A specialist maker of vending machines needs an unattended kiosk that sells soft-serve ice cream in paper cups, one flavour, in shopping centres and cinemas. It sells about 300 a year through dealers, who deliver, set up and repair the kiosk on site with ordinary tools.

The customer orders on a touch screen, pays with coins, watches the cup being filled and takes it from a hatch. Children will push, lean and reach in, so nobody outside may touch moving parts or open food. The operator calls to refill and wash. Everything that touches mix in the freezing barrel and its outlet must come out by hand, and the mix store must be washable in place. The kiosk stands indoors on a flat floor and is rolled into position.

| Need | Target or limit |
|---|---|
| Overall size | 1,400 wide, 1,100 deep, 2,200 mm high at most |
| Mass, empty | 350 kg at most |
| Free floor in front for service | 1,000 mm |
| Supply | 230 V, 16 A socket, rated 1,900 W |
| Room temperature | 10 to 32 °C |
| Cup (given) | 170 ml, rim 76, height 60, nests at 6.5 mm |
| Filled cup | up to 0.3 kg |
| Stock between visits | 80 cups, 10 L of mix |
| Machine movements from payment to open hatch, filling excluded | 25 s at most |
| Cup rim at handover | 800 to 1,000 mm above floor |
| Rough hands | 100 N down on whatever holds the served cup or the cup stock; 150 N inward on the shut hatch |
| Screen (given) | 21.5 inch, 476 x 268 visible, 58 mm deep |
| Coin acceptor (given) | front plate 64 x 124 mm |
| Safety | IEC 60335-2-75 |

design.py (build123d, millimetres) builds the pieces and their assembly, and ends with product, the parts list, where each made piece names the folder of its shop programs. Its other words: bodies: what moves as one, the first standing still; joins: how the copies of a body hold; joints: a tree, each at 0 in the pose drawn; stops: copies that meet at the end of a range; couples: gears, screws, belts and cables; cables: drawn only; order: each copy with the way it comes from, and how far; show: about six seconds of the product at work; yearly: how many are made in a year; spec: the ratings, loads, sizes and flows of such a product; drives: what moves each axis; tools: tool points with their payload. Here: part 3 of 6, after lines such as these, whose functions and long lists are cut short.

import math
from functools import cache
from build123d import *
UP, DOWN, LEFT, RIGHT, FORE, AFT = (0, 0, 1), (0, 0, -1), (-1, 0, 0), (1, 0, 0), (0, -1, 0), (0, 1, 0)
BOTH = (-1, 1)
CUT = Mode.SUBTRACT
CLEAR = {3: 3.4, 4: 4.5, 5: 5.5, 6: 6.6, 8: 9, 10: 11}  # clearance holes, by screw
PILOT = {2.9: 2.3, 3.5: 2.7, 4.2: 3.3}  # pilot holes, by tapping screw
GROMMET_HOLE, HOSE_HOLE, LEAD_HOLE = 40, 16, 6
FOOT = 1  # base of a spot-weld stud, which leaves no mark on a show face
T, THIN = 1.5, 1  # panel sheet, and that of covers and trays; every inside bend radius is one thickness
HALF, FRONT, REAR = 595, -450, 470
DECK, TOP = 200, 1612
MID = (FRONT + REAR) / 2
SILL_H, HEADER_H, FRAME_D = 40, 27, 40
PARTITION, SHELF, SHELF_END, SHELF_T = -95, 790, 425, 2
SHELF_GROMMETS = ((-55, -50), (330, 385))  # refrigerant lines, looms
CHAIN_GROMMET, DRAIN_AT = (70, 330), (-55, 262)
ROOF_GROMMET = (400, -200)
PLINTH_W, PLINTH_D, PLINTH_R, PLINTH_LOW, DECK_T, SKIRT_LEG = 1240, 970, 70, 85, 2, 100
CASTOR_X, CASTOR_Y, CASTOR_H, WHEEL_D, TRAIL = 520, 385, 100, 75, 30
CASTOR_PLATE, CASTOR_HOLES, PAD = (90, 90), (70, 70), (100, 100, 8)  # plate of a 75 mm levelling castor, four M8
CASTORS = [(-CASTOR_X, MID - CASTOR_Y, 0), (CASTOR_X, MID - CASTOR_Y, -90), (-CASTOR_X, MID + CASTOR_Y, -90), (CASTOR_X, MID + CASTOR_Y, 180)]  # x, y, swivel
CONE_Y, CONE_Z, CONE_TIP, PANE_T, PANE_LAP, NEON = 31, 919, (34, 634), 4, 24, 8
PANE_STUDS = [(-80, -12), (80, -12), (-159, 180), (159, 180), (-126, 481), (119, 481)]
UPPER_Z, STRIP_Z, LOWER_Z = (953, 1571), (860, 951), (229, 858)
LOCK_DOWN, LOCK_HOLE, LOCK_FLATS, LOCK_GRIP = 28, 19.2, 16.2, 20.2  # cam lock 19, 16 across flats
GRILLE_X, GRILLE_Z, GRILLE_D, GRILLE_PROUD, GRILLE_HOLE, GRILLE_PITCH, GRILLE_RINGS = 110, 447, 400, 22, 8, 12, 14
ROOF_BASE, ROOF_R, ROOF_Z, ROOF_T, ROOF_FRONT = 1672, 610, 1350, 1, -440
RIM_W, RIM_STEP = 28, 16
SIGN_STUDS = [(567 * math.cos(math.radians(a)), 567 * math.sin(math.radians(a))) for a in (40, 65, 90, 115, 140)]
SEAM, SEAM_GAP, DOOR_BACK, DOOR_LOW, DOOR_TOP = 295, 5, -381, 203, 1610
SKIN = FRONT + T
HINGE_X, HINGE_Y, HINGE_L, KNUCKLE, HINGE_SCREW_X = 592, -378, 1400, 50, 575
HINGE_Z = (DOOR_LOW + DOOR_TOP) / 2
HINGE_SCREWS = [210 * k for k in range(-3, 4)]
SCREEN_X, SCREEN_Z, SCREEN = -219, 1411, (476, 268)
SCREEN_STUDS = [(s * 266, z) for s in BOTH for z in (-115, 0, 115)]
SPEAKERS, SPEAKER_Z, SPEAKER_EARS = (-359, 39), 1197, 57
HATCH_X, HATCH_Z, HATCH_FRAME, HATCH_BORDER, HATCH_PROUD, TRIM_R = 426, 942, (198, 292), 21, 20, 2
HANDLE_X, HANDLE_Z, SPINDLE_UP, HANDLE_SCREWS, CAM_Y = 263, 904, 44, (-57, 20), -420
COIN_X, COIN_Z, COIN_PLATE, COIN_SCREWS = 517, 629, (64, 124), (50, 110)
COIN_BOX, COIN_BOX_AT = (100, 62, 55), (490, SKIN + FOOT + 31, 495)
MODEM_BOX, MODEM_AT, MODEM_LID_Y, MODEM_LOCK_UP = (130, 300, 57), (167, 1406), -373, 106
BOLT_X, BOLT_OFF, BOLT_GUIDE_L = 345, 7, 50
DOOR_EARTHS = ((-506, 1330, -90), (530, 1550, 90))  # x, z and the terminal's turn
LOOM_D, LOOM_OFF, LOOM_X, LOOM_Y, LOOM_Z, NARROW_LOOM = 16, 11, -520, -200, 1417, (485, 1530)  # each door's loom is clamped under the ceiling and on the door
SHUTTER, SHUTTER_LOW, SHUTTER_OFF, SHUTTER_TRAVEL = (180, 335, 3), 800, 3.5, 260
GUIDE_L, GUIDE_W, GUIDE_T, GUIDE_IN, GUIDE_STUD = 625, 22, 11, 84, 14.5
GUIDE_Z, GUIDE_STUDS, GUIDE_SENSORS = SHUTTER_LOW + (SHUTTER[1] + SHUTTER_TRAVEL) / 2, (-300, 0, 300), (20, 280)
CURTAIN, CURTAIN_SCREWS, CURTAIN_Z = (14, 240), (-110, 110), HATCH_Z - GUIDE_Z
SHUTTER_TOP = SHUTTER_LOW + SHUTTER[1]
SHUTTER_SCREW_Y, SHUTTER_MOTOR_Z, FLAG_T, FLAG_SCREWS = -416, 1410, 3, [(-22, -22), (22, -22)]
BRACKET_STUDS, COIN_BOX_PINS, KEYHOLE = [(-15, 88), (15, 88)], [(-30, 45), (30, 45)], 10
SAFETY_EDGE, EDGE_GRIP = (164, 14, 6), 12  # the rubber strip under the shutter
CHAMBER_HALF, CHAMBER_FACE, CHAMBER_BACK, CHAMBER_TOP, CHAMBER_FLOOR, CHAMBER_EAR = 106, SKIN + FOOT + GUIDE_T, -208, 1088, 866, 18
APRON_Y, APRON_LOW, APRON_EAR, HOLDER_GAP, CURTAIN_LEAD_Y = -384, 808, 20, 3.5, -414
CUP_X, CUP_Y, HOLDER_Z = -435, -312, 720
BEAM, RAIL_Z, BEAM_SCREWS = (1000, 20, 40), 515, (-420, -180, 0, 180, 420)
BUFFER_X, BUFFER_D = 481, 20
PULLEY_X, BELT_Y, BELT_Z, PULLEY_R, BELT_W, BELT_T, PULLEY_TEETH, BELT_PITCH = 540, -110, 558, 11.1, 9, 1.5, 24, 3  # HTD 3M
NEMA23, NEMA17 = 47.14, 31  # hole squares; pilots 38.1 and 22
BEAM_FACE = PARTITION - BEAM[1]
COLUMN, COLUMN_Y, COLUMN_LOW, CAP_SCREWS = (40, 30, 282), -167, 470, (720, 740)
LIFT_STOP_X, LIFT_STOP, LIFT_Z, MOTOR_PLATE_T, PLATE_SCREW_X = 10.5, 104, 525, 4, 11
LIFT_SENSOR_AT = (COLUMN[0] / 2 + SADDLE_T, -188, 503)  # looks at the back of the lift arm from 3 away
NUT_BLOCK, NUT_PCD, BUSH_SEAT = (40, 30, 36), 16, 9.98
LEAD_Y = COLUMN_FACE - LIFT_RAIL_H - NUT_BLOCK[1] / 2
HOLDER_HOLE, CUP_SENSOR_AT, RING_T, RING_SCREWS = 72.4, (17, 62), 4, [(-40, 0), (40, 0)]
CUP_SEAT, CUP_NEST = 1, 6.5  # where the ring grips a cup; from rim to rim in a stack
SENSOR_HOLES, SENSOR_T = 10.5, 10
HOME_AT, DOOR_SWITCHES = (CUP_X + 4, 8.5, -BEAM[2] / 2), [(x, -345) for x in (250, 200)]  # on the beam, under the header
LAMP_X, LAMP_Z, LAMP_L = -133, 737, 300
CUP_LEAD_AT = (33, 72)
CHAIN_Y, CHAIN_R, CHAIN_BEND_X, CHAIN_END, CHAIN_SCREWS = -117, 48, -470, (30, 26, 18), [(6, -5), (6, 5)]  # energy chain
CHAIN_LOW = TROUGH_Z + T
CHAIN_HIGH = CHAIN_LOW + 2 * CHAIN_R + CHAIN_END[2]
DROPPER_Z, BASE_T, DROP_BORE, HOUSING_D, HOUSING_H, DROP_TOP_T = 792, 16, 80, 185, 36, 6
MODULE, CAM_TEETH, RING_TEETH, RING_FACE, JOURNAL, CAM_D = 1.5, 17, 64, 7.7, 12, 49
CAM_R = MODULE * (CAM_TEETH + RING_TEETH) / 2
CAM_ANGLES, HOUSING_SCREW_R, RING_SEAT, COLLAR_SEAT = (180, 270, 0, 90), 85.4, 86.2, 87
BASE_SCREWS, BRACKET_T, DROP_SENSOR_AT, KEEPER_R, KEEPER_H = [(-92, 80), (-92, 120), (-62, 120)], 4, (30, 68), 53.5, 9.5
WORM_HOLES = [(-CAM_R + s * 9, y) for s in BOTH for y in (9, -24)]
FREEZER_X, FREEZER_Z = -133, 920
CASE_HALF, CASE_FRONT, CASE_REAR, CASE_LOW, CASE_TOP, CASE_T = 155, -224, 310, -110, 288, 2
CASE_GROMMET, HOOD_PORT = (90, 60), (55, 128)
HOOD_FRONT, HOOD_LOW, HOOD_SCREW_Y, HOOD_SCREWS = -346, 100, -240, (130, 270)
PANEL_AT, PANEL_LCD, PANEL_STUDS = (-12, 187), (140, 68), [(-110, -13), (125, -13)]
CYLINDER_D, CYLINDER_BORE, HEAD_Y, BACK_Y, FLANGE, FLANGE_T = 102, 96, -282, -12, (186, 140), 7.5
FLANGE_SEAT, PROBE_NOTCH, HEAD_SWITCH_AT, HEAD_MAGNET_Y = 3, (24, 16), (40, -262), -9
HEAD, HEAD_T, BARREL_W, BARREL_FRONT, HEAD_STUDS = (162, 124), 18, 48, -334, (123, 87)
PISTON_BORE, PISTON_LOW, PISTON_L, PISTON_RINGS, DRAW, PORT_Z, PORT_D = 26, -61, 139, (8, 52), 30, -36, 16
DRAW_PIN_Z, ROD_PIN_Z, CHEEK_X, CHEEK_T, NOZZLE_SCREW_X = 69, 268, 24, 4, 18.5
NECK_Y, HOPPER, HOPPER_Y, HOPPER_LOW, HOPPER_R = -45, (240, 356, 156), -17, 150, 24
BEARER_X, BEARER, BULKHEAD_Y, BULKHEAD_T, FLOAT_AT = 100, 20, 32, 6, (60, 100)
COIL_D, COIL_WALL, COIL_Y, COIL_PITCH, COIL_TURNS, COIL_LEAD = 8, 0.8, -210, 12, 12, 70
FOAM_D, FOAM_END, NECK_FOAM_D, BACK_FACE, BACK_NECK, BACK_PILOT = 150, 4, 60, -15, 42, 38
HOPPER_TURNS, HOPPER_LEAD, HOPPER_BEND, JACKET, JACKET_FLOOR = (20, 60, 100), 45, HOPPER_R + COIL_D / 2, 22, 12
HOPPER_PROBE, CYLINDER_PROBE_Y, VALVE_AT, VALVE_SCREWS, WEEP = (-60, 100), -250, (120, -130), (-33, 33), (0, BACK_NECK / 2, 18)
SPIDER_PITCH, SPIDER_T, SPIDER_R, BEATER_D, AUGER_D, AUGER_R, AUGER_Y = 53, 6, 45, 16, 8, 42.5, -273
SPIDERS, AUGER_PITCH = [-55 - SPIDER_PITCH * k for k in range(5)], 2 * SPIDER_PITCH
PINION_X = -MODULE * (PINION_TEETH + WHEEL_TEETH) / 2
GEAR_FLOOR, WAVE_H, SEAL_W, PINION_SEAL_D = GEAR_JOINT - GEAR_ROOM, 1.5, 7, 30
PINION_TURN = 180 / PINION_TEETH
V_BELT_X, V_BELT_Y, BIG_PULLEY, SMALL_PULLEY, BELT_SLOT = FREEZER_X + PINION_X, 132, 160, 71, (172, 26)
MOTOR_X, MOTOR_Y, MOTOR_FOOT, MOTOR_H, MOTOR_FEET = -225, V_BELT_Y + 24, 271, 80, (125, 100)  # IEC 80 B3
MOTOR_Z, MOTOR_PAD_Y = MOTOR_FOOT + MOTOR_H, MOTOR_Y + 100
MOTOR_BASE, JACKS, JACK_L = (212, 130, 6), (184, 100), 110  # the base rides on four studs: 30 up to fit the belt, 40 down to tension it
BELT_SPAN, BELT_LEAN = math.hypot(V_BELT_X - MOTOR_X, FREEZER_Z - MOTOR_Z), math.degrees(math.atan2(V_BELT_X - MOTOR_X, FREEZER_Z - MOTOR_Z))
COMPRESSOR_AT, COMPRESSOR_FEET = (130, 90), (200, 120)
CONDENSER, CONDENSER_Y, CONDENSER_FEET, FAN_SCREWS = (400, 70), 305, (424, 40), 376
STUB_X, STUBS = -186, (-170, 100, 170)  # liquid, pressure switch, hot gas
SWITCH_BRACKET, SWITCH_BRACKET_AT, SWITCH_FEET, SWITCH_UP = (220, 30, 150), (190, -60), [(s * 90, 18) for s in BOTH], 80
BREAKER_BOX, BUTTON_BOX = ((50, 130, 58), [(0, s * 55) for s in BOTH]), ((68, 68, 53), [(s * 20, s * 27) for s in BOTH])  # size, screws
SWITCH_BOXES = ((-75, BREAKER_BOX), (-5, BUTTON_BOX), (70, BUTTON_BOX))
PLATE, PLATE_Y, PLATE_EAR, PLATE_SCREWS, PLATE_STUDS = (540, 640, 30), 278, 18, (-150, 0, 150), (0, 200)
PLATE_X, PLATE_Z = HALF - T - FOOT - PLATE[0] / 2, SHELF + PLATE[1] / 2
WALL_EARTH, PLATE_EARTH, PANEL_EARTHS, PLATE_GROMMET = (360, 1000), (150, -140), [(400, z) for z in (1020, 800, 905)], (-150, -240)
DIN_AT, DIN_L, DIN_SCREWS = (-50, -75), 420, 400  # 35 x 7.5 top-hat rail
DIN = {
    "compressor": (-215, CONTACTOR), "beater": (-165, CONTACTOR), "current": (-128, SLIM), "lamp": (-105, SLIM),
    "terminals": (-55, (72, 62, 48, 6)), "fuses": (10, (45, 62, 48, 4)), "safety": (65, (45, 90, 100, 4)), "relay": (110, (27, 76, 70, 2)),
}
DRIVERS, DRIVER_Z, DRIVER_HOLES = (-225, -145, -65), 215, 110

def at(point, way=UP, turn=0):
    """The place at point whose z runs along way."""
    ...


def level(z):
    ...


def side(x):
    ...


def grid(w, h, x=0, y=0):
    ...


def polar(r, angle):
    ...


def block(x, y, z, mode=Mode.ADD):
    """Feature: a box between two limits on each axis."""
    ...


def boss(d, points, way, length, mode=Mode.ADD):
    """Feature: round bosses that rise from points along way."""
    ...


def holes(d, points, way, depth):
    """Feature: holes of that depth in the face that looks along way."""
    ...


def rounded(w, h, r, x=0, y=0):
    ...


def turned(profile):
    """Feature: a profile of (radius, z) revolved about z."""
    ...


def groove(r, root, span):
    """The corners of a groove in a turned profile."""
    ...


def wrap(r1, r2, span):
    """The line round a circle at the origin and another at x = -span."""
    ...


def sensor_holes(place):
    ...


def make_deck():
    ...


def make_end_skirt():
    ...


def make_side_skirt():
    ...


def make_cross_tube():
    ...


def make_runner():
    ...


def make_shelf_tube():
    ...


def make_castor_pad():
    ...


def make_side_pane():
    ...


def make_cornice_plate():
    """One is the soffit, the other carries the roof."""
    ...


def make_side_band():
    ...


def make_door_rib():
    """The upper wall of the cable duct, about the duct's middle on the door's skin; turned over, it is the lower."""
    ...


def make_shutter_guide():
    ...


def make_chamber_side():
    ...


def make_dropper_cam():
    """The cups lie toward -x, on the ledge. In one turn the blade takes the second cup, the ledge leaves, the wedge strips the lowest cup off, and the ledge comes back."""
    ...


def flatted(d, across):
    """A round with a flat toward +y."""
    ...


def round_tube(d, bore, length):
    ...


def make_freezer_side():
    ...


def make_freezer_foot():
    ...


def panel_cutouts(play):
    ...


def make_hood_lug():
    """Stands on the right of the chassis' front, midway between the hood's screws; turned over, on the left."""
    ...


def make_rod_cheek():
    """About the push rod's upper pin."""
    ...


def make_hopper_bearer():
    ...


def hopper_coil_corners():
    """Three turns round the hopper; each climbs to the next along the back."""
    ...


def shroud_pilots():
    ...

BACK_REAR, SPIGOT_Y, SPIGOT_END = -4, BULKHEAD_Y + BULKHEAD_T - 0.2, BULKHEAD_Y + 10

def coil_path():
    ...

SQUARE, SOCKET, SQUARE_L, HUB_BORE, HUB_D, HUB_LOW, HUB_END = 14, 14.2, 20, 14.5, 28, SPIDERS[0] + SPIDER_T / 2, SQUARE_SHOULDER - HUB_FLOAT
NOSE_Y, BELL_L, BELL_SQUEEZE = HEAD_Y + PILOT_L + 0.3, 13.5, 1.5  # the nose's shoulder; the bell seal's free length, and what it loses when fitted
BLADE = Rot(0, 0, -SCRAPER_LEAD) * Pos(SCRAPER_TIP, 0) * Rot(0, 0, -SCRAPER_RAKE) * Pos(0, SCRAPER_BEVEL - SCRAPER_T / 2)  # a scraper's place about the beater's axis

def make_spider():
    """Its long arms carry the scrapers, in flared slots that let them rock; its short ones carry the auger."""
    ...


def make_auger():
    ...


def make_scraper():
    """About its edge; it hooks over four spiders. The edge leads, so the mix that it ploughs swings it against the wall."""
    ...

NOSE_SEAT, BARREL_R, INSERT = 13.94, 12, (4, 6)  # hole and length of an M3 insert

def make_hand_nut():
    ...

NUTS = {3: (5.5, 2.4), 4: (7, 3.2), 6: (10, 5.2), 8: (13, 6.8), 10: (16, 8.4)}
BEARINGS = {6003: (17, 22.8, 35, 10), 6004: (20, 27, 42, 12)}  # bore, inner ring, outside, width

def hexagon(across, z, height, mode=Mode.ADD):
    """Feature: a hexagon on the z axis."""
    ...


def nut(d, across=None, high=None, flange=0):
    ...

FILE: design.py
def flange_nut(d):
    return nut(d, high=d + 0.5, flange=2 * d + 2)


@cache
def lock_nut(d, high):
    with BuildPart() as part:
        add(nut(d))
        add(round_tube(0.9 * NUTS[d][0], d, high))
    return part.part


@cache
def headed_pin(d, length, head, high):
    """Rises from z = 0, its head first."""
    with BuildPart() as pin:
        turned([(0, 0), (head / 2, 0), (head / 2, high), (d / 2, high), (d / 2, length - 0.4), (d / 2 - 0.4, length), (0, length)])
    return pin.part


def weld_stud(length):
    return headed_pin(4, length, 18, FOOT)


def make_hanger_pin():
    with BuildPart() as pin:
        turned([(0, 0), (9, 0), (9, FOOT), (2, FOOT), (2, 3), (4, 3), (4, 4.5), (0, 5)])
    return pin.part


def make_hook_pin():
    with BuildPart() as pin:
        turned([(0, 0), (2.5, 0), (2.5, T + 0.5), (4, T + 0.5), (4, T + 2), (3, T + 2.5), (0, T + 2.5)])
    return pin.part


def make_thumb_screw():
    with BuildPart() as screw:
        turned([(0, -8), (1.2, -8), (1.5, -7.6), (1.5, 0), (6, 0), (6, 2.5), (0, 2.5)])
    return screw.part


def make_insert():
    d, length = INSERT
    with BuildPart() as insert:
        turned([(1.5, -length), (d / 2, -length), (d / 2, 0), (1.5, 0)])
    return insert.part


def make_oil_plug():
    with BuildPart() as plug:
        turned([(0, -8), (4, -8), (5, -7), (5, 0), (7, 0), (7, 3), (0, 3)])
        hexagon(5, -2, 5, CUT)
    return plug.part


def make_drain_nipple():
    with BuildPart() as nipple:
        turned([(2.5, -5), (4, -5), (4, 0), (5.5, 0), (5.5, 4), (3.5, 4), (3.5, 12), (4.2, 12), (3.3, 18), (2.5, 18)])
    return nipple.part


def wave_washer(size):
    d, t, rise = BEARINGS[size][2] - 0.6, 0.4, WAVE_H / 2
    wave = [(d * k / 16, WAVE_H / 2 + rise * math.cos(math.pi * k / 4)) for k in range(-9, 10)]
    with BuildPart() as washer:
        with BuildSketch(Plane.XZ):
            Polygon(*[(x, z - t / 2) for x, z in wave], *[(x, z + t / 2) for x, z in wave[::-1]], align=None)
        extrude(amount=d, both=True)
        add(Pos(0, 0, -1) * ring(d - 7, d, 4), mode=Mode.INTERSECT)
    return washer.part


def make_bell_seal():
    with BuildPart() as seal:
        turned([(HUB_D / 2 - 0.2, 0), (18, 0), (18, 4), (24, BELL_L), (21.5, BELL_L), (16.5, 7), (HUB_D / 2 - 0.2, 7)])
    return seal.part


def make_keeper():
    """Its flange holds the ring gear down, with 0.3 to spare."""
    with BuildPart() as bush:
        turned([(2.15, 0), (3.5, 0), (3.5, RING_FACE + 0.3), (6, RING_FACE + 0.3), (6, KEEPER_H), (2.15, KEEPER_H)])
    return bush.part


def make_ring_terminal():
    with BuildPart() as terminal:
        boss(8.5, [(0, 0)], UP, 0.8)
        block((0, 12), (-2, 2), (0, 0.8))
        boss(4.9, [(7.8, 0, 2.5)], RIGHT, 10.5)
        holes(4.3, [(0, 0)], DOWN, 1)
    return terminal.part


@cache
def clinch_stud(d, length):
    with BuildPart() as stud:
        turned([(0, 0), (d / 2, 0), (d / 2, length - 0.11 * d), (0.39 * d, length), (0, length)])
    return stud.part


@cache
def plain_rod(d, low, high):
    with BuildPart() as rod:
        boss(d, [(0, 0, low)], UP, high - low)
        chamfer(rod.edges().filter_by(GeomType.CIRCLE), d / 14)
    return rod.part


@cache
def ring(bore, d, length):
    return round_tube(d, bore, length)


def inner_ring(size):
    return ring(*BEARINGS[size][:2], BEARINGS[size][3])


def outer_ring(size):
    return ring(BEARINGS[size][1] + 0.2, *BEARINGS[size][2:])


@cache
def o_ring(bore, cord):
    with BuildPart() as seal:
        Torus((bore + cord) / 2, cord / 2)
    return seal.part


def parallel_key(key):
    width, length, r, z = key
    with BuildPart() as part:
        with BuildSketch(side(r - 0.6 * width)):
            with Locations((0, z)):
                SlotOverall(length - 0.1, width, rotation=90)
        extrude(amount=width)
    return part.part


def make_draw_pin():
    with BuildPart() as pin:
        add(headed_pin(4, 37, 9, 6))
        with Locations([(s * 1.4, 0, 33) for s in BOTH]):
            Sphere(1)  # sprung balls
    return pin.part


def make_e_clip():
    with BuildPart() as clip:
        add(ring(6, 12, 0.7))
        block((0, 7), (-2.6, 2.6), (0, 1), CUT)
    return clip.part


def groove_grommet(hole, bore, flange, t, lip):
    """For a sheet of thickness t, which lies under z = 0."""
    with BuildPart() as grommet:
        turned([(bore / 2, lip), (flange / 2, lip), *groove(flange / 2, hole / 2, (0, -t)), (flange / 2, -t - lip), (bore / 2, -t - lip)])
    return grommet.part


def make_loom_clamp():
    """The loom runs through it along y."""
    with BuildPart() as clamp:
        extrude(rounded(26, 26, 3), 2)
        boss(LOOM_D + 3, [(0, -5, LOOM_OFF)], AFT, 10)
        holes(LOOM_D, [(0, 0, LOOM_OFF)], AFT, 5)
    return clamp.part


def make_gland():
    with BuildPart() as gland:
        hexagon(24, 0, 18)
        boss(20, [(0, 0)], DOWN, 9)
        holes(10.5, [(0, 0)], UP, 20)
    return gland.part


def make_mains_plug():
    with BuildPart() as plug:
        turned([(0, 0), (7, 0), (8, 18), (18, 30), (18, 52), (0, 52)])
        boss(4.8, [(s * 9.5, 0, 52) for s in BOTH], UP, 19)  # CEE 7/7
    return plug.part


# ---- Bought units


def make_castor_plate():
    with BuildPart() as plate:
        extrude(rounded(*CASTOR_PLATE, 7), -3)
        boss(48, [(0, 0, -3)], DOWN, 6)
        holes(8.4, grid(*CASTOR_HOLES), UP, 3)
    return plate.part


def make_castor_fork():
    """With the housing of its levelling foot, which is wound up."""
    axle = WHEEL_D / 2 - CASTOR_H
    with BuildPart() as fork:
        boss(50, [(0, 0, -9.1)], DOWN, 8)
        with BuildSketch(Plane.XZ) as cheek:
            Polygon((-TRAIL - 12, axle - 12), (-TRAIL + 9, axle - 12), (-8, -62), (16, -62), (16, -12), (-24, -12), align=None)
            fillet(cheek.vertices().group_by(Axis.Y)[0], 9)
        extrude(amount=17, both=True)
        block((-60, 10), (-14, 14), (-90, -17), CUT)
        extrude(level(-62) * rounded(48, 38, 18, 34), 22)
        boss(10, [(34, 0, -40)], UP, 14)
        boss(32, [(34, 0, -62)], DOWN, 6)
        boss(8, [(-TRAIL, -18, axle)], AFT, 36)
    return fork.part


def make_castor_wheel():
    with BuildPart() as wheel:
        boss(WHEEL_D, [(0, -13.5, 0)], AFT, 27)
        fillet(wheel.edges().filter_by(GeomType.CIRCLE), 4)
        holes(8.1, [(0, 0, 0)], AFT, 14)
    return wheel.part


def hinge_leaf(hand):
    """Shut, its pin along z; the leaf toward +y carries the pin."""
    starts = [KNUCKLE * k - HINGE_L / 2 for k in range(hand < 0, HINGE_L // KNUCKLE, 2)]
    with BuildPart() as leaf:
        block((3.3, 30), (hand * T, hand * 2 * T), (-HINGE_L / 2, HINGE_L / 2))
        with BuildSketch(*[level(z + 0.2) for z in starts]):
            Circle(2 * T)
            with Locations((2, hand * 1.5 * T)):
                Rectangle(4, T)
        extrude(amount=KNUCKLE - 0.4)
        boss(3.05 - hand * 0.05, [(0, 0, -HINGE_L / 2)], UP, HINGE_L, Mode.ADD if hand > 0 else CUT)
        collars = [(HINGE_X - HINGE_SCREW_X, hand * T, z) for z in HINGE_SCREWS]
        if hand > 0:
            boss(6, collars, FORE, 2.5)
        holes(4 if hand > 0 else 8, collars, FORE, 2.5)
    return leaf.part


def make_lock_barrel():
    with BuildPart() as barrel:
        boss(19, [(0, 0)], DOWN, 20)
        block((-8, 8), (-10, 10), (-20, 0), Mode.INTERSECT)
        turned([(0, 0), (11.5, 0), (11.5, 2), (9.5, 4), (0, 4)])
        holes(13.1, [(0, 0)], UP, 20)
    return barrel.part


def make_lock_plug():
    with BuildPart() as plug:
        boss(13, [(0, 0, 4)], DOWN, LOCK_GRIP + 4)
        block((-4, 4), (-0.8, 0.8), (-6, 4), CUT)
        holes(4, [(0, 0, -LOCK_GRIP)], DOWN, 7)
    return plug.part


def make_lock_cam():
    with BuildPart() as cam:
        extrude(rounded(46, 16, 6, 15), -2)
        holes(CLEAR[4], [(0, 0)], UP, 2)
    return cam.part


def make_handle_case():
    with BuildPart() as case:
        extrude(rounded(33, 130, 3), 6)
        chamfer(case.edges().group_by(Axis.Z)[-1], 1.5)
        boss(22, [(0, SPINDLE_UP)], DOWN, CAM_Y - FRONT - 0.2)
        holes(12.1, [(0, SPINDLE_UP)], UP, 40)
        holes(4, [(0, y) for y in HANDLE_SCREWS], DOWN, 5)
    return case.part


def make_handle():
    with BuildPart() as handle:
        extrude(level(6.2) * rounded(20, 112, 8, y=-45), 6)
        chamfer(handle.edges().group_by(Axis.Z)[-1], 1.5)
        boss(12, [(0, 0, 6.2)], DOWN, CAM_Y - FRONT + 6.2)
        boss(13, [(0, -80, 12.2)], UP, 1.5)
        block((-0.8, 0.8), (-84, -76), (9, 14), CUT)
        holes(5, [(0, 0, FRONT - CAM_Y)], DOWN, 10)
    return handle.part


def make_handle_cam():
    with BuildPart() as cam:
        extrude(rounded(57, 18, 6, 19.5), 3)
        holes(CLEAR[5], [(0, 0)], DOWN, 3)
    return cam.part


def make_coin_acceptor():
    with BuildPart() as acceptor:
        extrude(rounded(*COIN_PLATE, 4), 3)
        extrude(level(3) * rounded(40, 104, 5), 3)
        boss(34, [(0, 31, 6)], UP, 4)
        block((-21.5, 21.5), (-50, 50), (-112, 0))
        block((-1.6, 1.6), (17, 45), (-10, 10), CUT)  # coin slot
        block((-17, 17), (-9, 5), (5, 6), CUT)  # credit display
        block((-4, 4), (-46, -15), (-10, 6), CUT)  # coin return
        block((-11, 11), (-50, -44), (6, 16))
        holes(CLEAR[4], grid(*COIN_SCREWS), DOWN, 3)
    return acceptor.part


def make_screen():
    """Seen from behind, with y down."""
    with BuildPart() as screen:
        extrude(rounded(506, 300, 4), 32)
        extrude(level(FOOT) * rounded(550, 280, 4), 2)
        extrude(level(32) * rounded(340, 172, 4, y=4), 20)
        for s in BOTH:
            block((s * 212, s * 228), (-50, 50), (32, 58))
            block((s * 211, s * 229), (-40, 40), (32, 50), CUT)
        with BuildSketch(level(52)):
            with Locations([(x, y) for x in (-130, -88, -46, 38, 80, 122) for y in (-40, 40) if (x, y) not in ((-46, 40), (122, -40))]):
                SlotOverall(30, 4, rotation=90)
            with Locations((-52, 40)):
                with PolarLocations(12, 6):
                    SlotOverall(9, 4, rotation=90)
                Circle(4)
        extrude(amount=-2, mode=CUT)
        with BuildSketch(level(32)):
            with Locations([(50 * k - 125, -118) for k in range(6)]):
                SlotOverall(30, 4, rotation=90)
        extrude(amount=-2, mode=CUT)
        boss(6, [(x, y, 32) for x, y in grid(476, 200)] + [(-162, s * 50, 52) for s in BOTH], UP, 2)  # screw heads
        for x in (55, 90, 125):
            block((x - 15, x + 15), (90, 125), (34, 48))  # serial plugs
        holes(CLEAR[4], SCREEN_STUDS, DOWN, 4)
    return screen.part


def make_speaker():
    with BuildPart() as speaker:
        extrude(rounded(94, 40, 8), 22)
        extrude(level(FOOT) * rounded(2 * SPEAKER_EARS + 14, 16, 6), 2)
        extrude(rounded(86, 32, 15), 3, mode=CUT)
        holes(CLEAR[4], [(s * SPEAKER_EARS, 0) for s in BOTH], DOWN, 4)
    return speaker.part


def make_yellow_neon():
    half = [(118, 15), (138, 267), (188, 267), (188, 311)]
    with BuildSketch() as line:
        Polygon(*half, *[(-x, y) for x, y in half[::-1]], align=None)
        fillet(line.vertices().group_by(Axis.Y)[0], 30)
        fillet(line.vertices().filter_by_position(Axis.Y, 260, 320), 20)
    with BuildPart() as neon:
        extrude(offset(line.sketch, NEON / 2, mode=Mode.PRIVATE), NEON)
        extrude(offset(line.sketch, -NEON / 2, mode=Mode.PRIVATE), NEON, mode=CUT)
    return neon.part


PINK_STROKES = [
    [(-152, 324), (-149, 388), (-102, 422)],
    [(-46, 503), (-88, 478), (-100, 426), (-60, 395), (25, 387)],
    [(-14, 473), (-44, 508), (-37, 549), (-8, 508), (48, 496), (67, 482), (72, 460), (80, 425), (108, 408), (146, 380), (152, 324)],
]


def make_pink_neon():
    with BuildPart() as neon:
        for stroke in PINK_STROKES:
            for k in range(0, len(stroke) - 1, 2):
                with BuildSketch():
                    SlotArc(Edge.make_three_point_arc(*stroke[k : k + 3]), NEON)
                extrude(amount=NEON, dir=UP)
    return neon.part


def make_lamp_holder():
    with BuildPart() as holder:
        extrude(rounded(LAMP_L, 28, 2, y=5), 1.5)
        for s in BOTH:
            block((s * (LAMP_L / 2 - 22), s * LAMP_L / 2), (-9, 9), (0, 24))
        holes(CLEAR[4], [(s * 110, 13) for s in BOTH], DOWN, 2)
    return holder.part


def make_sensor():
    with BuildPart() as sensor:
        extrude(rounded(40, 18, 2, -14), SENSOR_T)
        holes(3.1, sensor_holes(Pos()), DOWN, SENSOR_T)
    return sensor.part


def make_curtain_bar():
    with BuildPart() as bar:
        extrude(rounded(*CURTAIN, 2), SENSOR_T)
        holes(3.1, [(0, y) for y in CURTAIN_SCREWS], DOWN, SENSOR_T)
    return bar.part


def make_safety_edge():
    """About the middle of the shutter's lower edge, on its front face; its tongue is glued to the shutter's back."""
    w, h, t = SAFETY_EDGE
    with BuildPart() as edge:
        block((-w / 2, w / 2), (0, t), (-h, 0))
        fillet(edge.edges().filter_by(Axis.X).group_by(Axis.Z)[0], t / 2 - 0.1)
        block((-w / 2, w / 2), (SHUTTER[2], t), (0, EDGE_GRIP))
    return edge.part


def make_chain_end():
    """The links leave it toward -x."""
    length, w, h = CHAIN_END
    with BuildPart() as end:
        block((-length / 2, length / 2), (-w / 2, w / 2), (0, h))
        block((-length / 2, length / 2), (3 - w / 2, w / 2 - 3), (3, h), CUT)
        holes(3.8, CHAIN_SCREWS, DOWN, 3)
    return end.part


def switch_box(box):
    """Screwed down through two wells, one near each end."""
    (w, h, depth), screws = box
    with BuildPart() as case:
        extrude(rounded(w, h, 5), depth)
        holes(CLEAR[4], screws, DOWN, 3)
        holes(9, [(x, y, depth) for x, y in screws], UP, depth - 3)
    return case.part


def make_breaker():
    depth = BREAKER_BOX[0][2]
    with BuildPart() as breaker:
        add(switch_box(BREAKER_BOX))
        block((-18, 18), (-22, 22), (depth, depth + 6))
        block((-14, 14), (0, 8), (depth + 6, depth + 16))
    return breaker.part


def make_stop_button():
    with BuildPart() as button:
        turned([(0, 0), (14.5, 0), (14.5, 12), (11, 12), (11, 24), (20, 26), (20, 34), (12, 38), (0, 39)])
    return button.part


def make_key_switch():
    depth = BUTTON_BOX[0][2]
    with BuildPart() as switch:
        add(switch_box(BUTTON_BOX))
        boss(29, [(0, 0, depth)], UP, 14)
        block((-0.8, 0.8), (-4, 4), (depth + 4, depth + 14), CUT)
    return switch.part


def probe(saddle=0):
    """Lies flat, or on a tube of that radius along y."""
    with BuildPart() as sensor:
        block((-4, 4), (-10, 10), (-1 if saddle else 0, 6))
        if saddle:
            boss(2 * saddle, [(0, -10, -saddle)], AFT, 20, CUT)
    return sensor.part


def profile_rail(w, h, length, screws, hole, head, sink):
    with BuildPart() as rail:
        block((-length / 2, length / 2), (-w / 2, w / 2), (0, h))
        for s in BOTH:
            block((-length / 2, length / 2), (s * (w / 2 - 1), s * w), (0.5 * h, 0.8 * h), CUT)
        holes(hole, [(x, 0) for x in screws], DOWN, h)
        holes(head, [(x, 0, h) for x in screws], UP, sink)
    return rail.part

def rail_block(rail_w, rail_h, w, low, high, length, pattern, thread):
    with BuildPart() as carriage:
        block((-length / 2, length / 2), (-w / 2, w / 2), (low, high))
        block((-length, length), (-rail_w / 2 - 0.05, rail_w / 2 + 0.05), (0, rail_h + 0.05), CUT)
        for s in BOTH:
            block((-length / 2, length / 2), (s * (rail_w / 2 - 0.95), s * w / 2), (0.5 * rail_h + 0.05, 0.8 * rail_h - 0.05))
        holes(thread, [(x, y, high) for x, y in grid(pattern, pattern)], UP, 1.5 * thread)
    return carriage.part


def stepper(size, length, pattern, thread, pilot, shaft):
    with BuildPart() as motor:
        block((-size / 2, size / 2), (-size / 2, size / 2), (-length, 0))
        chamfer(motor.edges().filter_by(Axis.Z), 4)
        boss(pilot, [(0, 0)], UP, 1.6)
        block((-8, 8), (size / 2, size / 2 + 5), (-length, 9 - length))  # the lead's socket
        holes(shaft + 0.1, [(0, 0)], UP, 20)
        holes(thread, grid(pattern, pattern), UP, thread + 2)
    return motor.part


def motor_shaft(d, inside, length, flat):
    with BuildPart() as shaft:
        boss(d, [(0, 0, -inside)], UP, inside + 2)
        extrude(flatted(d, flat), length)
    return shaft.part


def make_lead_nut():
    with BuildPart() as part:
        turned([(4, -11.5), (5.1, -11.5), (5.1, 0), (11, 0), (11, 3.5), (4, 3.5)])
        holes(CLEAR[3], [(s * NUT_PCD / 2, 0) for s in BOTH], DOWN, 4)
    return part.part


def timing_pulley(hub):
    """About the belt's middle; the hub lies below."""
    with BuildPart() as pulley:
        turned([(0, -6.5), (13, -6.5), (13, -5.25), (PULLEY_R, -5.25), (PULLEY_R, 5.25), (13, 5.25), (13, 6.5), (0, 6.5)])
        boss(1.9, [(*polar(PULLEY_R - 0.3, 360 * k / PULLEY_TEETH), -5.25) for k in range(PULLEY_TEETH)], UP, 10.5, CUT)
        if hub:
            boss(16, [(0, 0, -6.5)], DOWN, 7.5)
            boss(4, [(0, 0, -10.25)], AFT, 9, CUT)
        holes(8.03, [(0, 0)], UP, 15)
    return pulley.part


def make_timing_belt():
    with BuildPart() as belt:
        with BuildSketch():
            SlotCenterToCenter(2 * PULLEY_X, 2 * (PULLEY_R + BELT_T))
            SlotCenterToCenter(2 * PULLEY_X, 2 * PULLEY_R, mode=CUT)
        extrude(amount=BELT_W / 2, both=True)
    return belt.part


def make_buffer():
    with BuildPart() as buffer:
        boss(BUFFER_D, [(0, 0)], UP, 20)
        boss(6, [(0, 0)], DOWN, 12)
    return buffer.part


def make_screw_bush():
    with BuildPart() as bush:
        turned([(4.05, -4), (5, -4), (5, 0), (7.5, 0), (7.5, 1), (4.05, 1)])
    return bush.part


def make_cup():
    with BuildPart() as cup:
        floor = CUP_NEST - 30  # the next cup of a stack stands on it
        turned([(0, floor - 0.5), (27.9, floor - 0.5), (27, -30), (27.6, -30), (32, 0), (36, 27), (38, 27), (38, 30), (35.9, 30), (28, floor), (0, floor)])
    return cup.part


def make_worm_motor():
    with BuildPart() as motor:
        extrude(rounded(32, 46, 3, y=-8.5), -25)
        boss(24.4, [(0, -31.5, -12.5)], FORE, 31)
        boss(10, [(0, 0)], UP, 0.8)
        holes(6.1, [(0, 0)], UP, 12)
        holes(3, [(x + CAM_R, y) for x, y in WORM_HOLES], UP, 5)
    return motor.part


def make_push_rod():
    """About its upper pin."""
    with BuildPart() as actuator:
        block((-21.8, 21.8), (-9, 9), (-12, 9))
        extrude(level(-12) * rounded(34, 66, 12, y=19), -30)
        boss(24, [(0, 0, -42)], DOWN, 108)
        boss(28, [(0, 34, -42)], DOWN, 66)
        holes(10.1, [(0, 0, -150)], DOWN, 70)
        holes(6.1, [(0, 0, 0)], RIGHT, 22)
    return actuator.part


def make_push_rod_ram():
    """About its eye."""
    with BuildPart() as ram:
        boss(10, [(0, 0, -6)], UP, 6 + ROD_PIN_Z - 80 - DRAW - DRAW_PIN_Z)
        holes(4.9, [(0, 0, 0)], RIGHT, 6)
    return ram.part


def make_control_panel():
    with BuildPart() as panel:
        block((-100, 115), (-68, 42), (-T - 12, -T))
        extrude(level(-T - FOOT) * rounded(250, 16, 6, 7.5, -13), -2)
        holes(CLEAR[4], PANEL_STUDS, UP, 5)
        extrude(level(-T) * panel_cutouts(0), T + 3)
        extrude(level(2) * rounded(PANEL_LCD[0] - 12, PANEL_LCD[1] - 12, 1), 1, mode=CUT)
    return panel.part


def make_lid_knob():
    with BuildPart() as knob:
        turned([(2.5, 0), (9, 0), (9, 10), (22, 14), (22, 20), (0, 21), (0, 10), (2.5, 10)])
    return knob.part


def make_float_switch():
    with BuildPart() as switch:
        turned([(0, -12), (5, -12), (5, 0), (9, 0), (9, 4), (4, 4), (4, 10), (14, 10), (14, 36), (4, 36), (4, 48), (0, 48)])
    return switch.part


def make_expansion_valve():
    with BuildPart() as valve:
        turned([(4.05, -8), (6, -8), (6, 2), (9, 2), (9, 20), (3, 20), (3, 23), (11, 23), (11, 30), (0, 31), (0, 0), (4.05, 0)])
    return valve.part


def make_insulation():
    """From the case's front to behind the cylinder, and up the feed neck."""
    start, _, end = coil_path()
    front, rear, last = (y - COIL_Y for y in (CASE_FRONT + CASE_T, FOAM_END, COIL_Y + COIL_PITCH * COIL_TURNS + 5))
    r, inside, neck = CYLINDER_D / 2, CYLINDER_D / 2 + COIL_D + 0.1, [(0, 8 - CYLINDER_D / 2, NECK_Y - COIL_Y)]
    with BuildPart() as foam:
        boss(NECK_FOAM_D, neck, FORE, HOPPER_LOW - JACKET_FLOOR - r + 8)
        boss(FOAM_D, [(0, 0, front)], UP, rear - front)
        boss(2 * inside, [(0, 0, front)], UP, last - front, CUT)
        boss(CYLINDER_D, [(0, 0, front)], UP, BACK_REAR - COIL_Y - front, CUT)
        holes(BACK_NECK, [(0, 0, rear)], UP, FOAM_END - BACK_REAR)
        boss(25.2, neck, FORE, HOPPER_LOW, CUT)
        block((r, FOAM_D), (-3, 3), (front, front + 7), CUT)  # the probe's lead
        for point, way in ((start @ 1, -(start % 1)), (end @ 0, end % 0)):
            with Locations(Plane(point, z_dir=way)):
                Cylinder(COIL_D / 2 + 0.3, COIL_LEAD, align=(Align.CENTER, Align.CENTER, Align.MIN), mode=CUT)
    return foam.part


def make_shroud_foam():
    length = CASE_FRONT - HEAD_Y - FLANGE_T
    with BuildPart() as foam:
        extrude(rounded(FLANGE[0] - 2 * T, FLANGE[1] - 2 * T, 14 - T), length)
        holes(CYLINDER_D, [(0, 0)], DOWN, length)
        block((CYLINDER_D / 2 - 2, CYLINDER_D / 2 + 12), (-4.2, 4.2), (CYLINDER_PROBE_Y - 10.2 - HEAD_Y - FLANGE_T, length), CUT)
        holes(3, shroud_pilots(), FORE, 7)
    return foam.part


def make_hopper_jacket():
    (w, d, _), room, corners = HOPPER, COIL_D + 0.2, hopper_coil_corners()
    around = lambda by: rounded(w + 2 * by, d + 2 * by, HOPPER_R + by)
    with BuildPart() as foam:
        extrude(level(-JACKET_FLOOR) * around(JACKET), JACKET_FLOOR + CASE_TOP - HOPPER_LOW - 2)
        extrude(around(0), HOPPER[2], mode=CUT)
        extrude(level(HOPPER_TURNS[0] - 6) * around(room), HOPPER_TURNS[-1] - HOPPER_TURNS[0] + 12, mode=CUT)
        boss(COIL_D + 1, [corners[0], corners[-1]], FORE, HOPPER_LEAD + HOPPER_BEND, CUT)
        holes(28, [(0, NECK_Y - HOPPER_Y), FLOAT_AT, HOPPER_PROBE], UP, JACKET_FLOOR)
        for s in BOTH:
            block((s * (BEARER_X - BEARER / 2 - 0.2), s * (BEARER_X + BEARER / 2 + 0.2)), (-d, d), (-BEARER, 0), CUT)
    return foam.part


def make_solenoid_valve():
    """Liquid comes in at one stub, and leaves for the cylinder or for the hopper."""
    with BuildPart() as valve:
        extrude(rounded(30, 78, 4), 2)
        block((-12, 12), (-26, 26), (2, 24))
        boss(28, [(0, 0, 24)], UP, 34)
        boss(6, [(0, -21, 24), (-6, 21, 24), (6, 21, 24)], UP, 16)
        holes(CLEAR[4], [(0, y) for y in VALVE_SCREWS], DOWN, 2)
    return valve.part


def v_pulley(pitch, bore, key):
    """For an A-section belt, about the belt's middle."""
    r = pitch / 2 + 3.3
    with BuildPart() as pulley:
        turned([(0, -15), (20, -15), (20, -10), (r, -10), (r, -6.5), (r - 12, -2.1), (r - 12, 2.1), (r, 6.5), (r, 10), (20, 10), (20, 23), (0, 23)])
        if r > 60:
            holes(34, [polar(44, 72 * k) for k in range(5)], UP, 10)
        holes(bore + 0.02, [(0, 0)], UP, 23)
        block((0, bore / 2 + 0.46 * key), (-key / 2, key / 2), (-15, 23), CUT)
        boss(6, [(0, 0, 17)], FORE, 20, CUT)
    return pulley.part


def make_v_belt():
    line = lambda off, z: Pos(0, 0, z) * Face(wrap(BIG_PULLEY / 2 + off, SMALL_PULLEY / 2 + off, BELT_SPAN))
    with BuildPart() as belt:
        extrude(line(3.3, -6.5), 13, dir=UP)
        for s in BOTH:
            loft([line(-4.7, s * 3.57), line(3.03, s * 6.4)], ruled=True, mode=CUT)
            extrude(line(3.03, s * 6.4), 1, dir=(0, 0, s), mode=CUT)
        extrude(line(-4.7, -6.5), 13, dir=UP, mode=CUT)
    return belt.part


def make_beater_motor():
    """From its shaft's shoulder backward; the feet lie toward +y."""
    with BuildPart() as motor:
        turned([(0, 0), (45, 0), (65, 10), (68, 22), (68, 172), (75, 172), (75, 222), (62, 237), (0, 237)])
        with Locations([Rot(0, 0, a) * Pos(72, 0, 96) for a in (*range(165, 240, 15), *range(315, 390, 15))]):
            Box(12, 3, 140)
        block((-49, 49), (-124, -55), (45, 143))
        for s in BOTH:
            block((s * 36, s * 48), (45, MOTOR_H), (35, 165))
            block((s * 36, s * 76), (MOTOR_H - 10, MOTOR_H), (35, 165))
        holes(10, [(x, MOTOR_H, z) for x, z in grid(*MOTOR_FEET, y=MOTOR_PAD_Y - MOTOR_Y)], AFT, 10)
        holes(19.1, [(0, 0)], DOWN, 40)
    return motor.part


def make_beater_motor_shaft():
    with BuildPart() as shaft:
        add(plain_rod(19, -40, 39))
        block((0, 12), (-3, 3), (-35, -5))
    return shaft.part


def make_compressor():
    with BuildPart() as compressor:
        extrude(level(16) * rounded(176, 150, 74), 190)
        fillet(compressor.edges().group_by(Axis.Z)[-1], 55)
        extrude(level(110) * rounded(184, 158, 78), 6)
        extrude(level(12) * rounded(COMPRESSOR_FEET[0] + 30, COMPRESSOR_FEET[1] + 30, 14), 4)
        boss(26, grid(*COMPRESSOR_FEET), UP, 12)
        block((80, 122), (-28, 28), (50, 105))
        boss(10, [(-80, 0, 135)], LEFT, 35)
        boss(8, [(0, 70, 135)], AFT, 30)
        holes(8, grid(*COMPRESSOR_FEET), DOWN, 16)
    return compressor.part


def make_condenser():
    (size, depth), centre = CONDENSER, GRILLE_Z - DECK
    with BuildPart() as condenser:
        block((-size / 2, size / 2), (-depth / 2, depth / 2), (centre - size / 2, centre + size / 2))
        with Locations([(12 * k, 0, centre) for k in range(-14, 15)]):
            Box(8, depth, size - 40, mode=CUT)
        boss(9.5, [(-size / 2 + 10, 0, centre + 50 * k - 25) for k in range(-2, 4)], RIGHT, size - 20)
        for s in BOTH:
            block((s * (size / 2 - 2), s * size / 2), (-depth / 2, depth / 2), (0, centre))
            block((s * size / 2, s * (size / 2 + 22)), (-depth / 2, depth / 2), (0, 2))
        boss(8, [(STUB_X, -depth / 2, centre + z) for z in STUBS], FORE, 20)
        holes(8, grid(*CONDENSER_FEET), DOWN, 2)
        holes(PILOT[4.2], [(x, depth / 2, z) for x, z in grid(FAN_SCREWS, FAN_SCREWS, y=centre)], AFT, 14)
    return condenser.part


def make_drier():
    with BuildPart() as drier:
        turned([(4.05, -8), (5, -8), (5, 4), (9.5, 14), (9.5, 74), (3.5, 86), (3.5, 94), (0, 94), (0, 0), (4.05, 0)])
    return drier.part


def make_pressure_switch():
    with BuildPart() as switch:
        turned([(4.05, -8), (5, -8), (5, 8), (12, 8), (12, 32), (3, 32), (3, 37), (0, 37), (0, 0), (4.05, 0)])
    return switch.part


def make_fan_frame():
    with BuildPart() as frame:
        extrude(rounded(CONDENSER[0], CONDENSER[0], 4), T)
        boss(358, [(0, 0)], UP, 90)
        holes(355, [(0, 0)], DOWN, 90)
        boss(96, [(0, 0, 48)], UP, 50)
        block((-178, 178), (-4, 4), (84, 90))
        block((-4, 4), (-178, 178), (84, 90))
        with BuildSketch(level(87)):
            for r in range(167, 50, -11):  # finger guard
                Circle(r + 1)
                Circle(r - 1, mode=CUT)
        extrude(amount=2)
        holes(12.1, [(0, 0, 48)], DOWN, 25)
        holes(9, [(178, 0, 72)], RIGHT, 5)  # for the motor's lead
        holes(CLEAR[4], grid(FAN_SCREWS, FAN_SCREWS), DOWN, T)
    return frame.part


def make_fan_rotor():
    with BuildPart() as rotor:
        boss(100, [(0, 0, 8)], UP, 39.5)
        boss(12, [(0, 0, 8)], UP, 62)
        with BuildSketch(*[Plane(Rot(0, 0, 72 * k) * Pos(0, 0, 27) * Rot(18, 0, 0)) for k in range(5)]):
            Polygon((38, -25), (163, -58), (173, 0), (163, 58), (38, 25), align=None)
        extrude(amount=1.5)
    return rotor.part


def power_supply(supply):
    _, (length, width), pattern = supply
    with BuildPart() as unit:
        block((-length / 2, length / 2), (-width / 2, width / 2), (0, 30))
        block((length / 2 - 17, length / 2), (-width / 2, width / 2), (18, 30), CUT)
        boss(6, [(length / 2 - 9, 9.5 * k, 18) for k in range(-3, 4)], UP, 3)
        with Locations([(12 * k - 10, 0, 30) for k in range(-4, 5)]):
            Box(4, width - 30, 2, mode=CUT)
        holes(4, grid(*pattern), DOWN, 5)
    return unit.part


def make_stepper_driver():
    with BuildPart() as driver:
        extrude(rounded(75, 118, 2), 3)
        block((-37.5, 24), (-48, 48), (3, 34))
        block((24, 36), (-45, 45), (8, 22))  # plug-in terminals
        holes(CLEAR[4], [(0, s * DRIVER_HOLES / 2) for s in BOTH], DOWN, 3)
    return driver.part


def make_din_rail():
    with BuildPart() as rail:
        block((-DIN_L / 2, DIN_L / 2), (-13.5, 13.5), (0, 7.5))
        block((-DIN_L / 2, DIN_L / 2), (-17.5, 17.5), (6.5, 7.5))
        block((-DIN_L / 2, DIN_L / 2), (-12.5, 12.5), (1, 7.5), CUT)
        holes(CLEAR[4], [(s * DIN_SCREWS / 2, 0) for s in BOTH], DOWN, 1)
    return rail.part


@cache
def din_device(w, h, depth, ways):
    with BuildPart() as device:
        block((-w / 2, w / 2), (-h / 2, h / 2), (4, 0.7 * depth))
        block((-w / 2, w / 2), (16 - h / 2, h / 2 - 16), (10, depth))
        block((-w, w), (-16.9, 16.9), (0, 7.5), CUT)
        block((-w, w), (-17.55, 17.55), (6.45, 7.5), CUT)
        holes(6, [(w * ((k + 0.5) / ways - 0.5), s * (h / 2 - 8), 0.7 * depth) for k in range(ways) for s in BOTH], UP, 4)
    return device.part


# ---- Places

FREEZER = Pos(FREEZER_X, 0, FREEZER_Z)
AXIS = FREEZER * at((0, 0, 0), AFT)
PINION = AXIS * Pos(PINION_X, 0) * Rot(0, 0, PINION_TURN)
MOTOR = at((MOTOR_X, MOTOR_Y, MOTOR_Z), AFT)
BLADES = [AXIS * Rot(0, 0, a) * BLADE for a in (0, 180)]
PANEL = FREEZER * at((PANEL_AT[0], HOOD_FRONT, PANEL_AT[1]), FORE)
PISTON_AT = FREEZER * Pos(0, CUP_Y, PISTON_LOW)
HOPPER_AT = FREEZER * Pos(0, HOPPER_Y, HOPPER_LOW)
LID = HOPPER_AT * at((0, 0, HOPPER[2] + 2 * T), DOWN)
COIL = AXIS * Pos(0, 0, COIL_Y)
CARRIAGE = Pos(CUP_X, 0, 0)
HOLDER = Pos(CUP_X, CUP_Y, HOLDER_Z)
LIFT_MOTOR = Pos(CUP_X, LEAD_Y, COLUMN_LOW - MOTOR_PLATE_T)
LIFT_NUT = Pos(CUP_X, LEAD_Y, LIFT_Z + NUT_BLOCK[2] / 2) * Rot(0, 0, 90)
TRAVERSE_MOTOR = at((-PULLEY_X, PARTITION + SHELF_T, BELT_Z), FORE)
IDLER = at((PULLEY_X, PARTITION, BELT_Z), FORE)
DROPPER = Pos(CUP_X, CUP_Y, DROPPER_Z)
DROPPER_TOP = DROPPER * Pos(0, 0, BASE_T + HOUSING_H)
CAMS = [DROPPER * Rot(0, 0, a) * Pos(CAM_R, 0, BASE_T) for a in CAM_ANGLES]
FLAG = Pos(HATCH_X, SHUTTER_SCREW_Y, SHUTTER_TOP)
SHUTTER_MOTOR = at((HATCH_X, SHUTTER_SCREW_Y, SHUTTER_MOTOR_Z), DOWN)
GUIDES = [Pos(HATCH_X, SKIN + FOOT, GUIDE_Z) * Rot(0, turn, 0) * Pos(GUIDE_IN, 0, 0) for turn in (0, 180)]
CURTAINS = [at((HATCH_X + s * (GUIDE_IN + GUIDE_STUD), SKIN + FOOT + GUIDE_T, HATCH_Z), AFT) for s in BOTH]
BOLTS = [at((BOLT_X, SKIN + BOLT_OFF, z), way) for z, way in ((DOOR_LOW + T, UP), (DOOR_TOP - T, DOWN))]
VALVE = FREEZER * Pos(*VALVE_AT, CASE_LOW + CASE_T)
HINGES = [Pos(-HINGE_X, HINGE_Y, HINGE_Z), Pos(HINGE_X, HINGE_Y, HINGE_Z) * Rot(0, 180, 0)]
LOCKS = [at((0, REAR, UPPER_Z[1] - LOCK_DOWN), AFT), at((0, REAR, LOWER_Z[1] - LOCK_DOWN), AFT), at((MODEM_AT[0], MODEM_LID_Y, MODEM_AT[1] + MODEM_LOCK_UP), AFT)]
SWIVELS = [Pos(x, y, CASTOR_H) * Rot(0, 0, turn) for x, y, turn in CASTORS]
AXLES = [place * Pos(-TRAIL, 0, WHEEL_D / 2 - CASTOR_H) for place in SWIVELS]
FAN = at((GRILLE_X, CONDENSER_Y + CONDENSER[1] / 2, GRILLE_Z), AFT)
SENSORS = [
    Pos(0, BEAM_FACE, RAIL_Z) * at(HOME_AT, DOWN, -90),
    CARRIAGE * at(LIFT_SENSOR_AT, RIGHT),
    *[GUIDES[0] * at((GUIDE_STUD, GUIDE_T, z), AFT) for z in GUIDE_SENSORS],
    at((*DOOR_SWITCHES[0], TOP - HEADER_H), DOWN, -90),
    DROPPER_TOP * Pos(*DROP_SENSOR_AT, DROP_TOP_T),
    HOLDER * Pos(CUP_SENSOR_AT),
    GUIDES[1] * at((GUIDE_STUD, GUIDE_T, -GUIDE_SENSORS[0]), AFT),
    at((*DOOR_SWITCHES[1], TOP - HEADER_H), DOWN, -90),
    FREEZER * at((*HEAD_SWITCH_AT, FLANGE[1] / 2), UP, 90),
]
GROMMETS = [
    *[Pos(x, y, SHELF) for x, y in SHELF_GROMMETS],
    at((CHAIN_GROMMET[0], PARTITION, CHAIN_GROMMET[1]), FORE),
    at((*ROOF_GROMMET, TOP + THIN - 2), DOWN),
    FREEZER * at((CASE_GROMMET[0], CASE_REAR, CASE_GROMMET[1]), AFT),
    FREEZER * at((HOOD_PORT[0], CASE_FRONT, HOOD_PORT[1]), FORE),
    at((PLATE_X + PLATE_GROMMET[0], PLATE_Y, PLATE_Z + PLATE_GROMMET[1]), FORE),
]
CHAIN_ENDS = [Pos(0, CHAIN_Y, CHAIN_LOW), CARRIAGE * at((0, CHAIN_Y, CHAIN_HIGH), DOWN)]
SWITCHES = Pos(*SWITCH_BRACKET_AT, SHELF)
SWITCH_PLACES = [SWITCHES * at((x, 0, SWITCH_UP), FORE) for x, _ in SWITCH_BOXES]
CONDENSER_STUBS = [at((GRILLE_X + STUB_X, CONDENSER_Y - CONDENSER[1] / 2 - 20, GRILLE_Z + z), FORE) for z in STUBS]


def on_roof(y):
    return at((0, y, ROOF_Z), FORE)


def on_skin(x, z, off=0):
    """On the inside of a door."""
    return at((x, SKIN + off, z), AFT)


def on_plate(x, z, off=0):
    return at((PLATE_X + x, PLATE_Y + T + off, PLATE_Z + z), AFT)


def on_rail(name):
    x, size = DIN[name]
    return on_plate(x, DIN_AT[1]) * din_device(*size)


def over(places, height):
    return [place * Pos(0, 0, height) for place in places]


PANE_FIXINGS = [at((s * (HALF - T), CONE_Y + y, CONE_Z + z), (-s, 0, 0)) for s in BOTH for y, z in PANE_STUDS]
SIGN_FIXINGS = [at((x, ROOF_FRONT + RIM_STEP, ROOF_Z + z), AFT) for x, z in SIGN_STUDS]
SCREEN_FIXINGS = [on_skin(SCREEN_X + x, SCREEN_Z + z) for x, z in SCREEN_STUDS] + [on_skin(x + s * SPEAKER_EARS, SPEAKER_Z) for x in SPEAKERS for s in BOTH]
GUIDE_FIXINGS = [place * at((GUIDE_STUD, -FOOT, z), AFT) for place in GUIDES for z in GUIDE_STUDS]
GUIDE_NUTS = [place * Pos(0, 0, FOOT + GUIDE_T + THIN * (place.position.Z < CHAMBER_TOP + CHAMBER_EAR)) for place in GUIDE_FIXINGS]
BRACKET_FIXINGS = [on_skin(HATCH_X + x, SHUTTER_MOTOR_Z + z) for x, z in BRACKET_STUDS]
COIN_BOX_FIXINGS = [on_skin(COIN_BOX_AT[0] + x, COIN_BOX_AT[2] + z) for x, z in COIN_BOX_PINS]
PANEL_FIXINGS = [PANEL * at((x, y, -T), DOWN) for x, y in PANEL_STUDS]
EARTHS = [
    at((HALF - T, *WALL_EARTH), LEFT, 90),
    *[on_skin(x, z) * Rot(0, 0, turn) for x, z, turn in DOOR_EARTHS],
    on_plate(*PLATE_EARTH) * Rot(0, 0, 180),
    *[at((x, REAR - T, z), FORE, 180) for x, z in PANEL_EARTHS],
]
PLATE_FIXINGS = [at((HALF - T, PLATE_Y + PLATE_EAR, PLATE_Z + z), LEFT) for z in PLATE_STUDS]
LEAD_GROMMETS = [HOLDER * Pos(CUP_LEAD_AT), *[Pos(place.position.X, CURTAIN_LEAD_Y, CHAMBER_TOP + THIN) for place in CURTAINS]]
LOOM_CLAMPS = [at((LOOM_X, LOOM_Y, TOP), DOWN), on_skin(LOOM_X, LOOM_Z), at((-LOOM_X, LOOM_Y, TOP), DOWN), on_skin(*NARROW_LOOM)]
COMPRESSOR_FIXINGS = [Pos(x, y, DECK) for x, y in grid(*COMPRESSOR_FEET, *COMPRESSOR_AT)]
CONDENSER_FIXINGS = [Pos(x, y, DECK) for x, y in grid(*CONDENSER_FEET, GRILLE_X, CONDENSER_Y)]
MOTOR_FIXINGS = [Pos(x, y, MOTOR_FOOT) for x, y in grid(*MOTOR_FEET, MOTOR_X, MOTOR_PAD_Y)]
JACK_FIXINGS = [Pos(x, y, MOTOR_FOOT) for x, y in grid(*JACKS, MOTOR_X, MOTOR_PAD_Y)]
NOZZLE_FIXINGS = [FREEZER * at((s * NOZZLE_SCREW_X, CUP_Y, -HEAD[1] / 2), DOWN) for s in BOTH]
HEAD_FIXINGS = [FREEZER * at((x, HEAD_Y - HEAD_T, z), FORE) for x, z in grid(*HEAD_STUDS)]
AUGER_TURN = 90 + 360 * (SPIDERS[-1] - AUGER_Y) / AUGER_PITCH

if __name__ == "__main__":
    end_skirt, side_skirt, cross_tube, runner, shelf_tube, castor_pad = make_end_skirt(), make_side_skirt(), make_cross_tube(), make_runner(), make_shelf_tube(), make_castor_pad()
    castor_plate, castor_fork, castor_wheel, grommet, sensor = make_castor_plate(), make_castor_fork(), make_castor_wheel(), groove_grommet(GROMMET_HOLE, 32, 48, 2, 2), make_sensor()
    side_pane, yellow_neon, pink_neon, cornice_plate, side_band = make_side_pane(), make_yellow_neon(), make_pink_neon(), make_cornice_plate(), make_side_band()
    fixed_leaf, door_leaf, lock_barrel, lock_plug, door_rib, speaker, guide = hinge_leaf(1), hinge_leaf(-1), make_lock_barrel(), make_lock_plug(), make_door_rib(), make_speaker(), make_shutter_guide()
    small_stepper, lead_nut, buffer, cam, driver = stepper(42.3, 40, NEMA17, 3, 22, 8), make_lead_nut(), make_buffer(), make_dropper_cam(), make_stepper_driver()
    bearer, hood_lug, spider, auger, scraper, hand_nut = make_hopper_bearer(), make_hood_lug(), make_spider(), make_auger(), make_scraper(), make_hand_nut()
    lock_cam, lead_in, freezer_foot, freezer_side, rod_cheek = make_lock_cam(), coil_path()[0], make_freezer_foot(), make_freezer_side(), make_rod_cheek()
    hanger_pin, keeper, curtain_bar, ring_terminal = make_hanger_pin(), make_keeper(), make_curtain_bar(), make_ring_terminal()
    hook_pin, chamber_side, chain_end, thumb_screw, insert, oil_plug = make_hook_pin(), make_chamber_side(), make_chain_end(), make_thumb_screw(), make_insert(), make_oil_plug()
    lead_grommet, loom_clamp = groove_grommet(LEAD_HOLE, 3, 9, T, 1.5), make_loom_clamp()
    assembly = Compound(children=[
        Pos(0, 0, DECK) * make_deck(),  # Deck-1
        *[Pos(0, MID, PLINTH_LOW) * Rot(0, 0, a) * Pos(0, -PLINTH_D / 2) * end_skirt for a in (0, 180)],  # End skirt
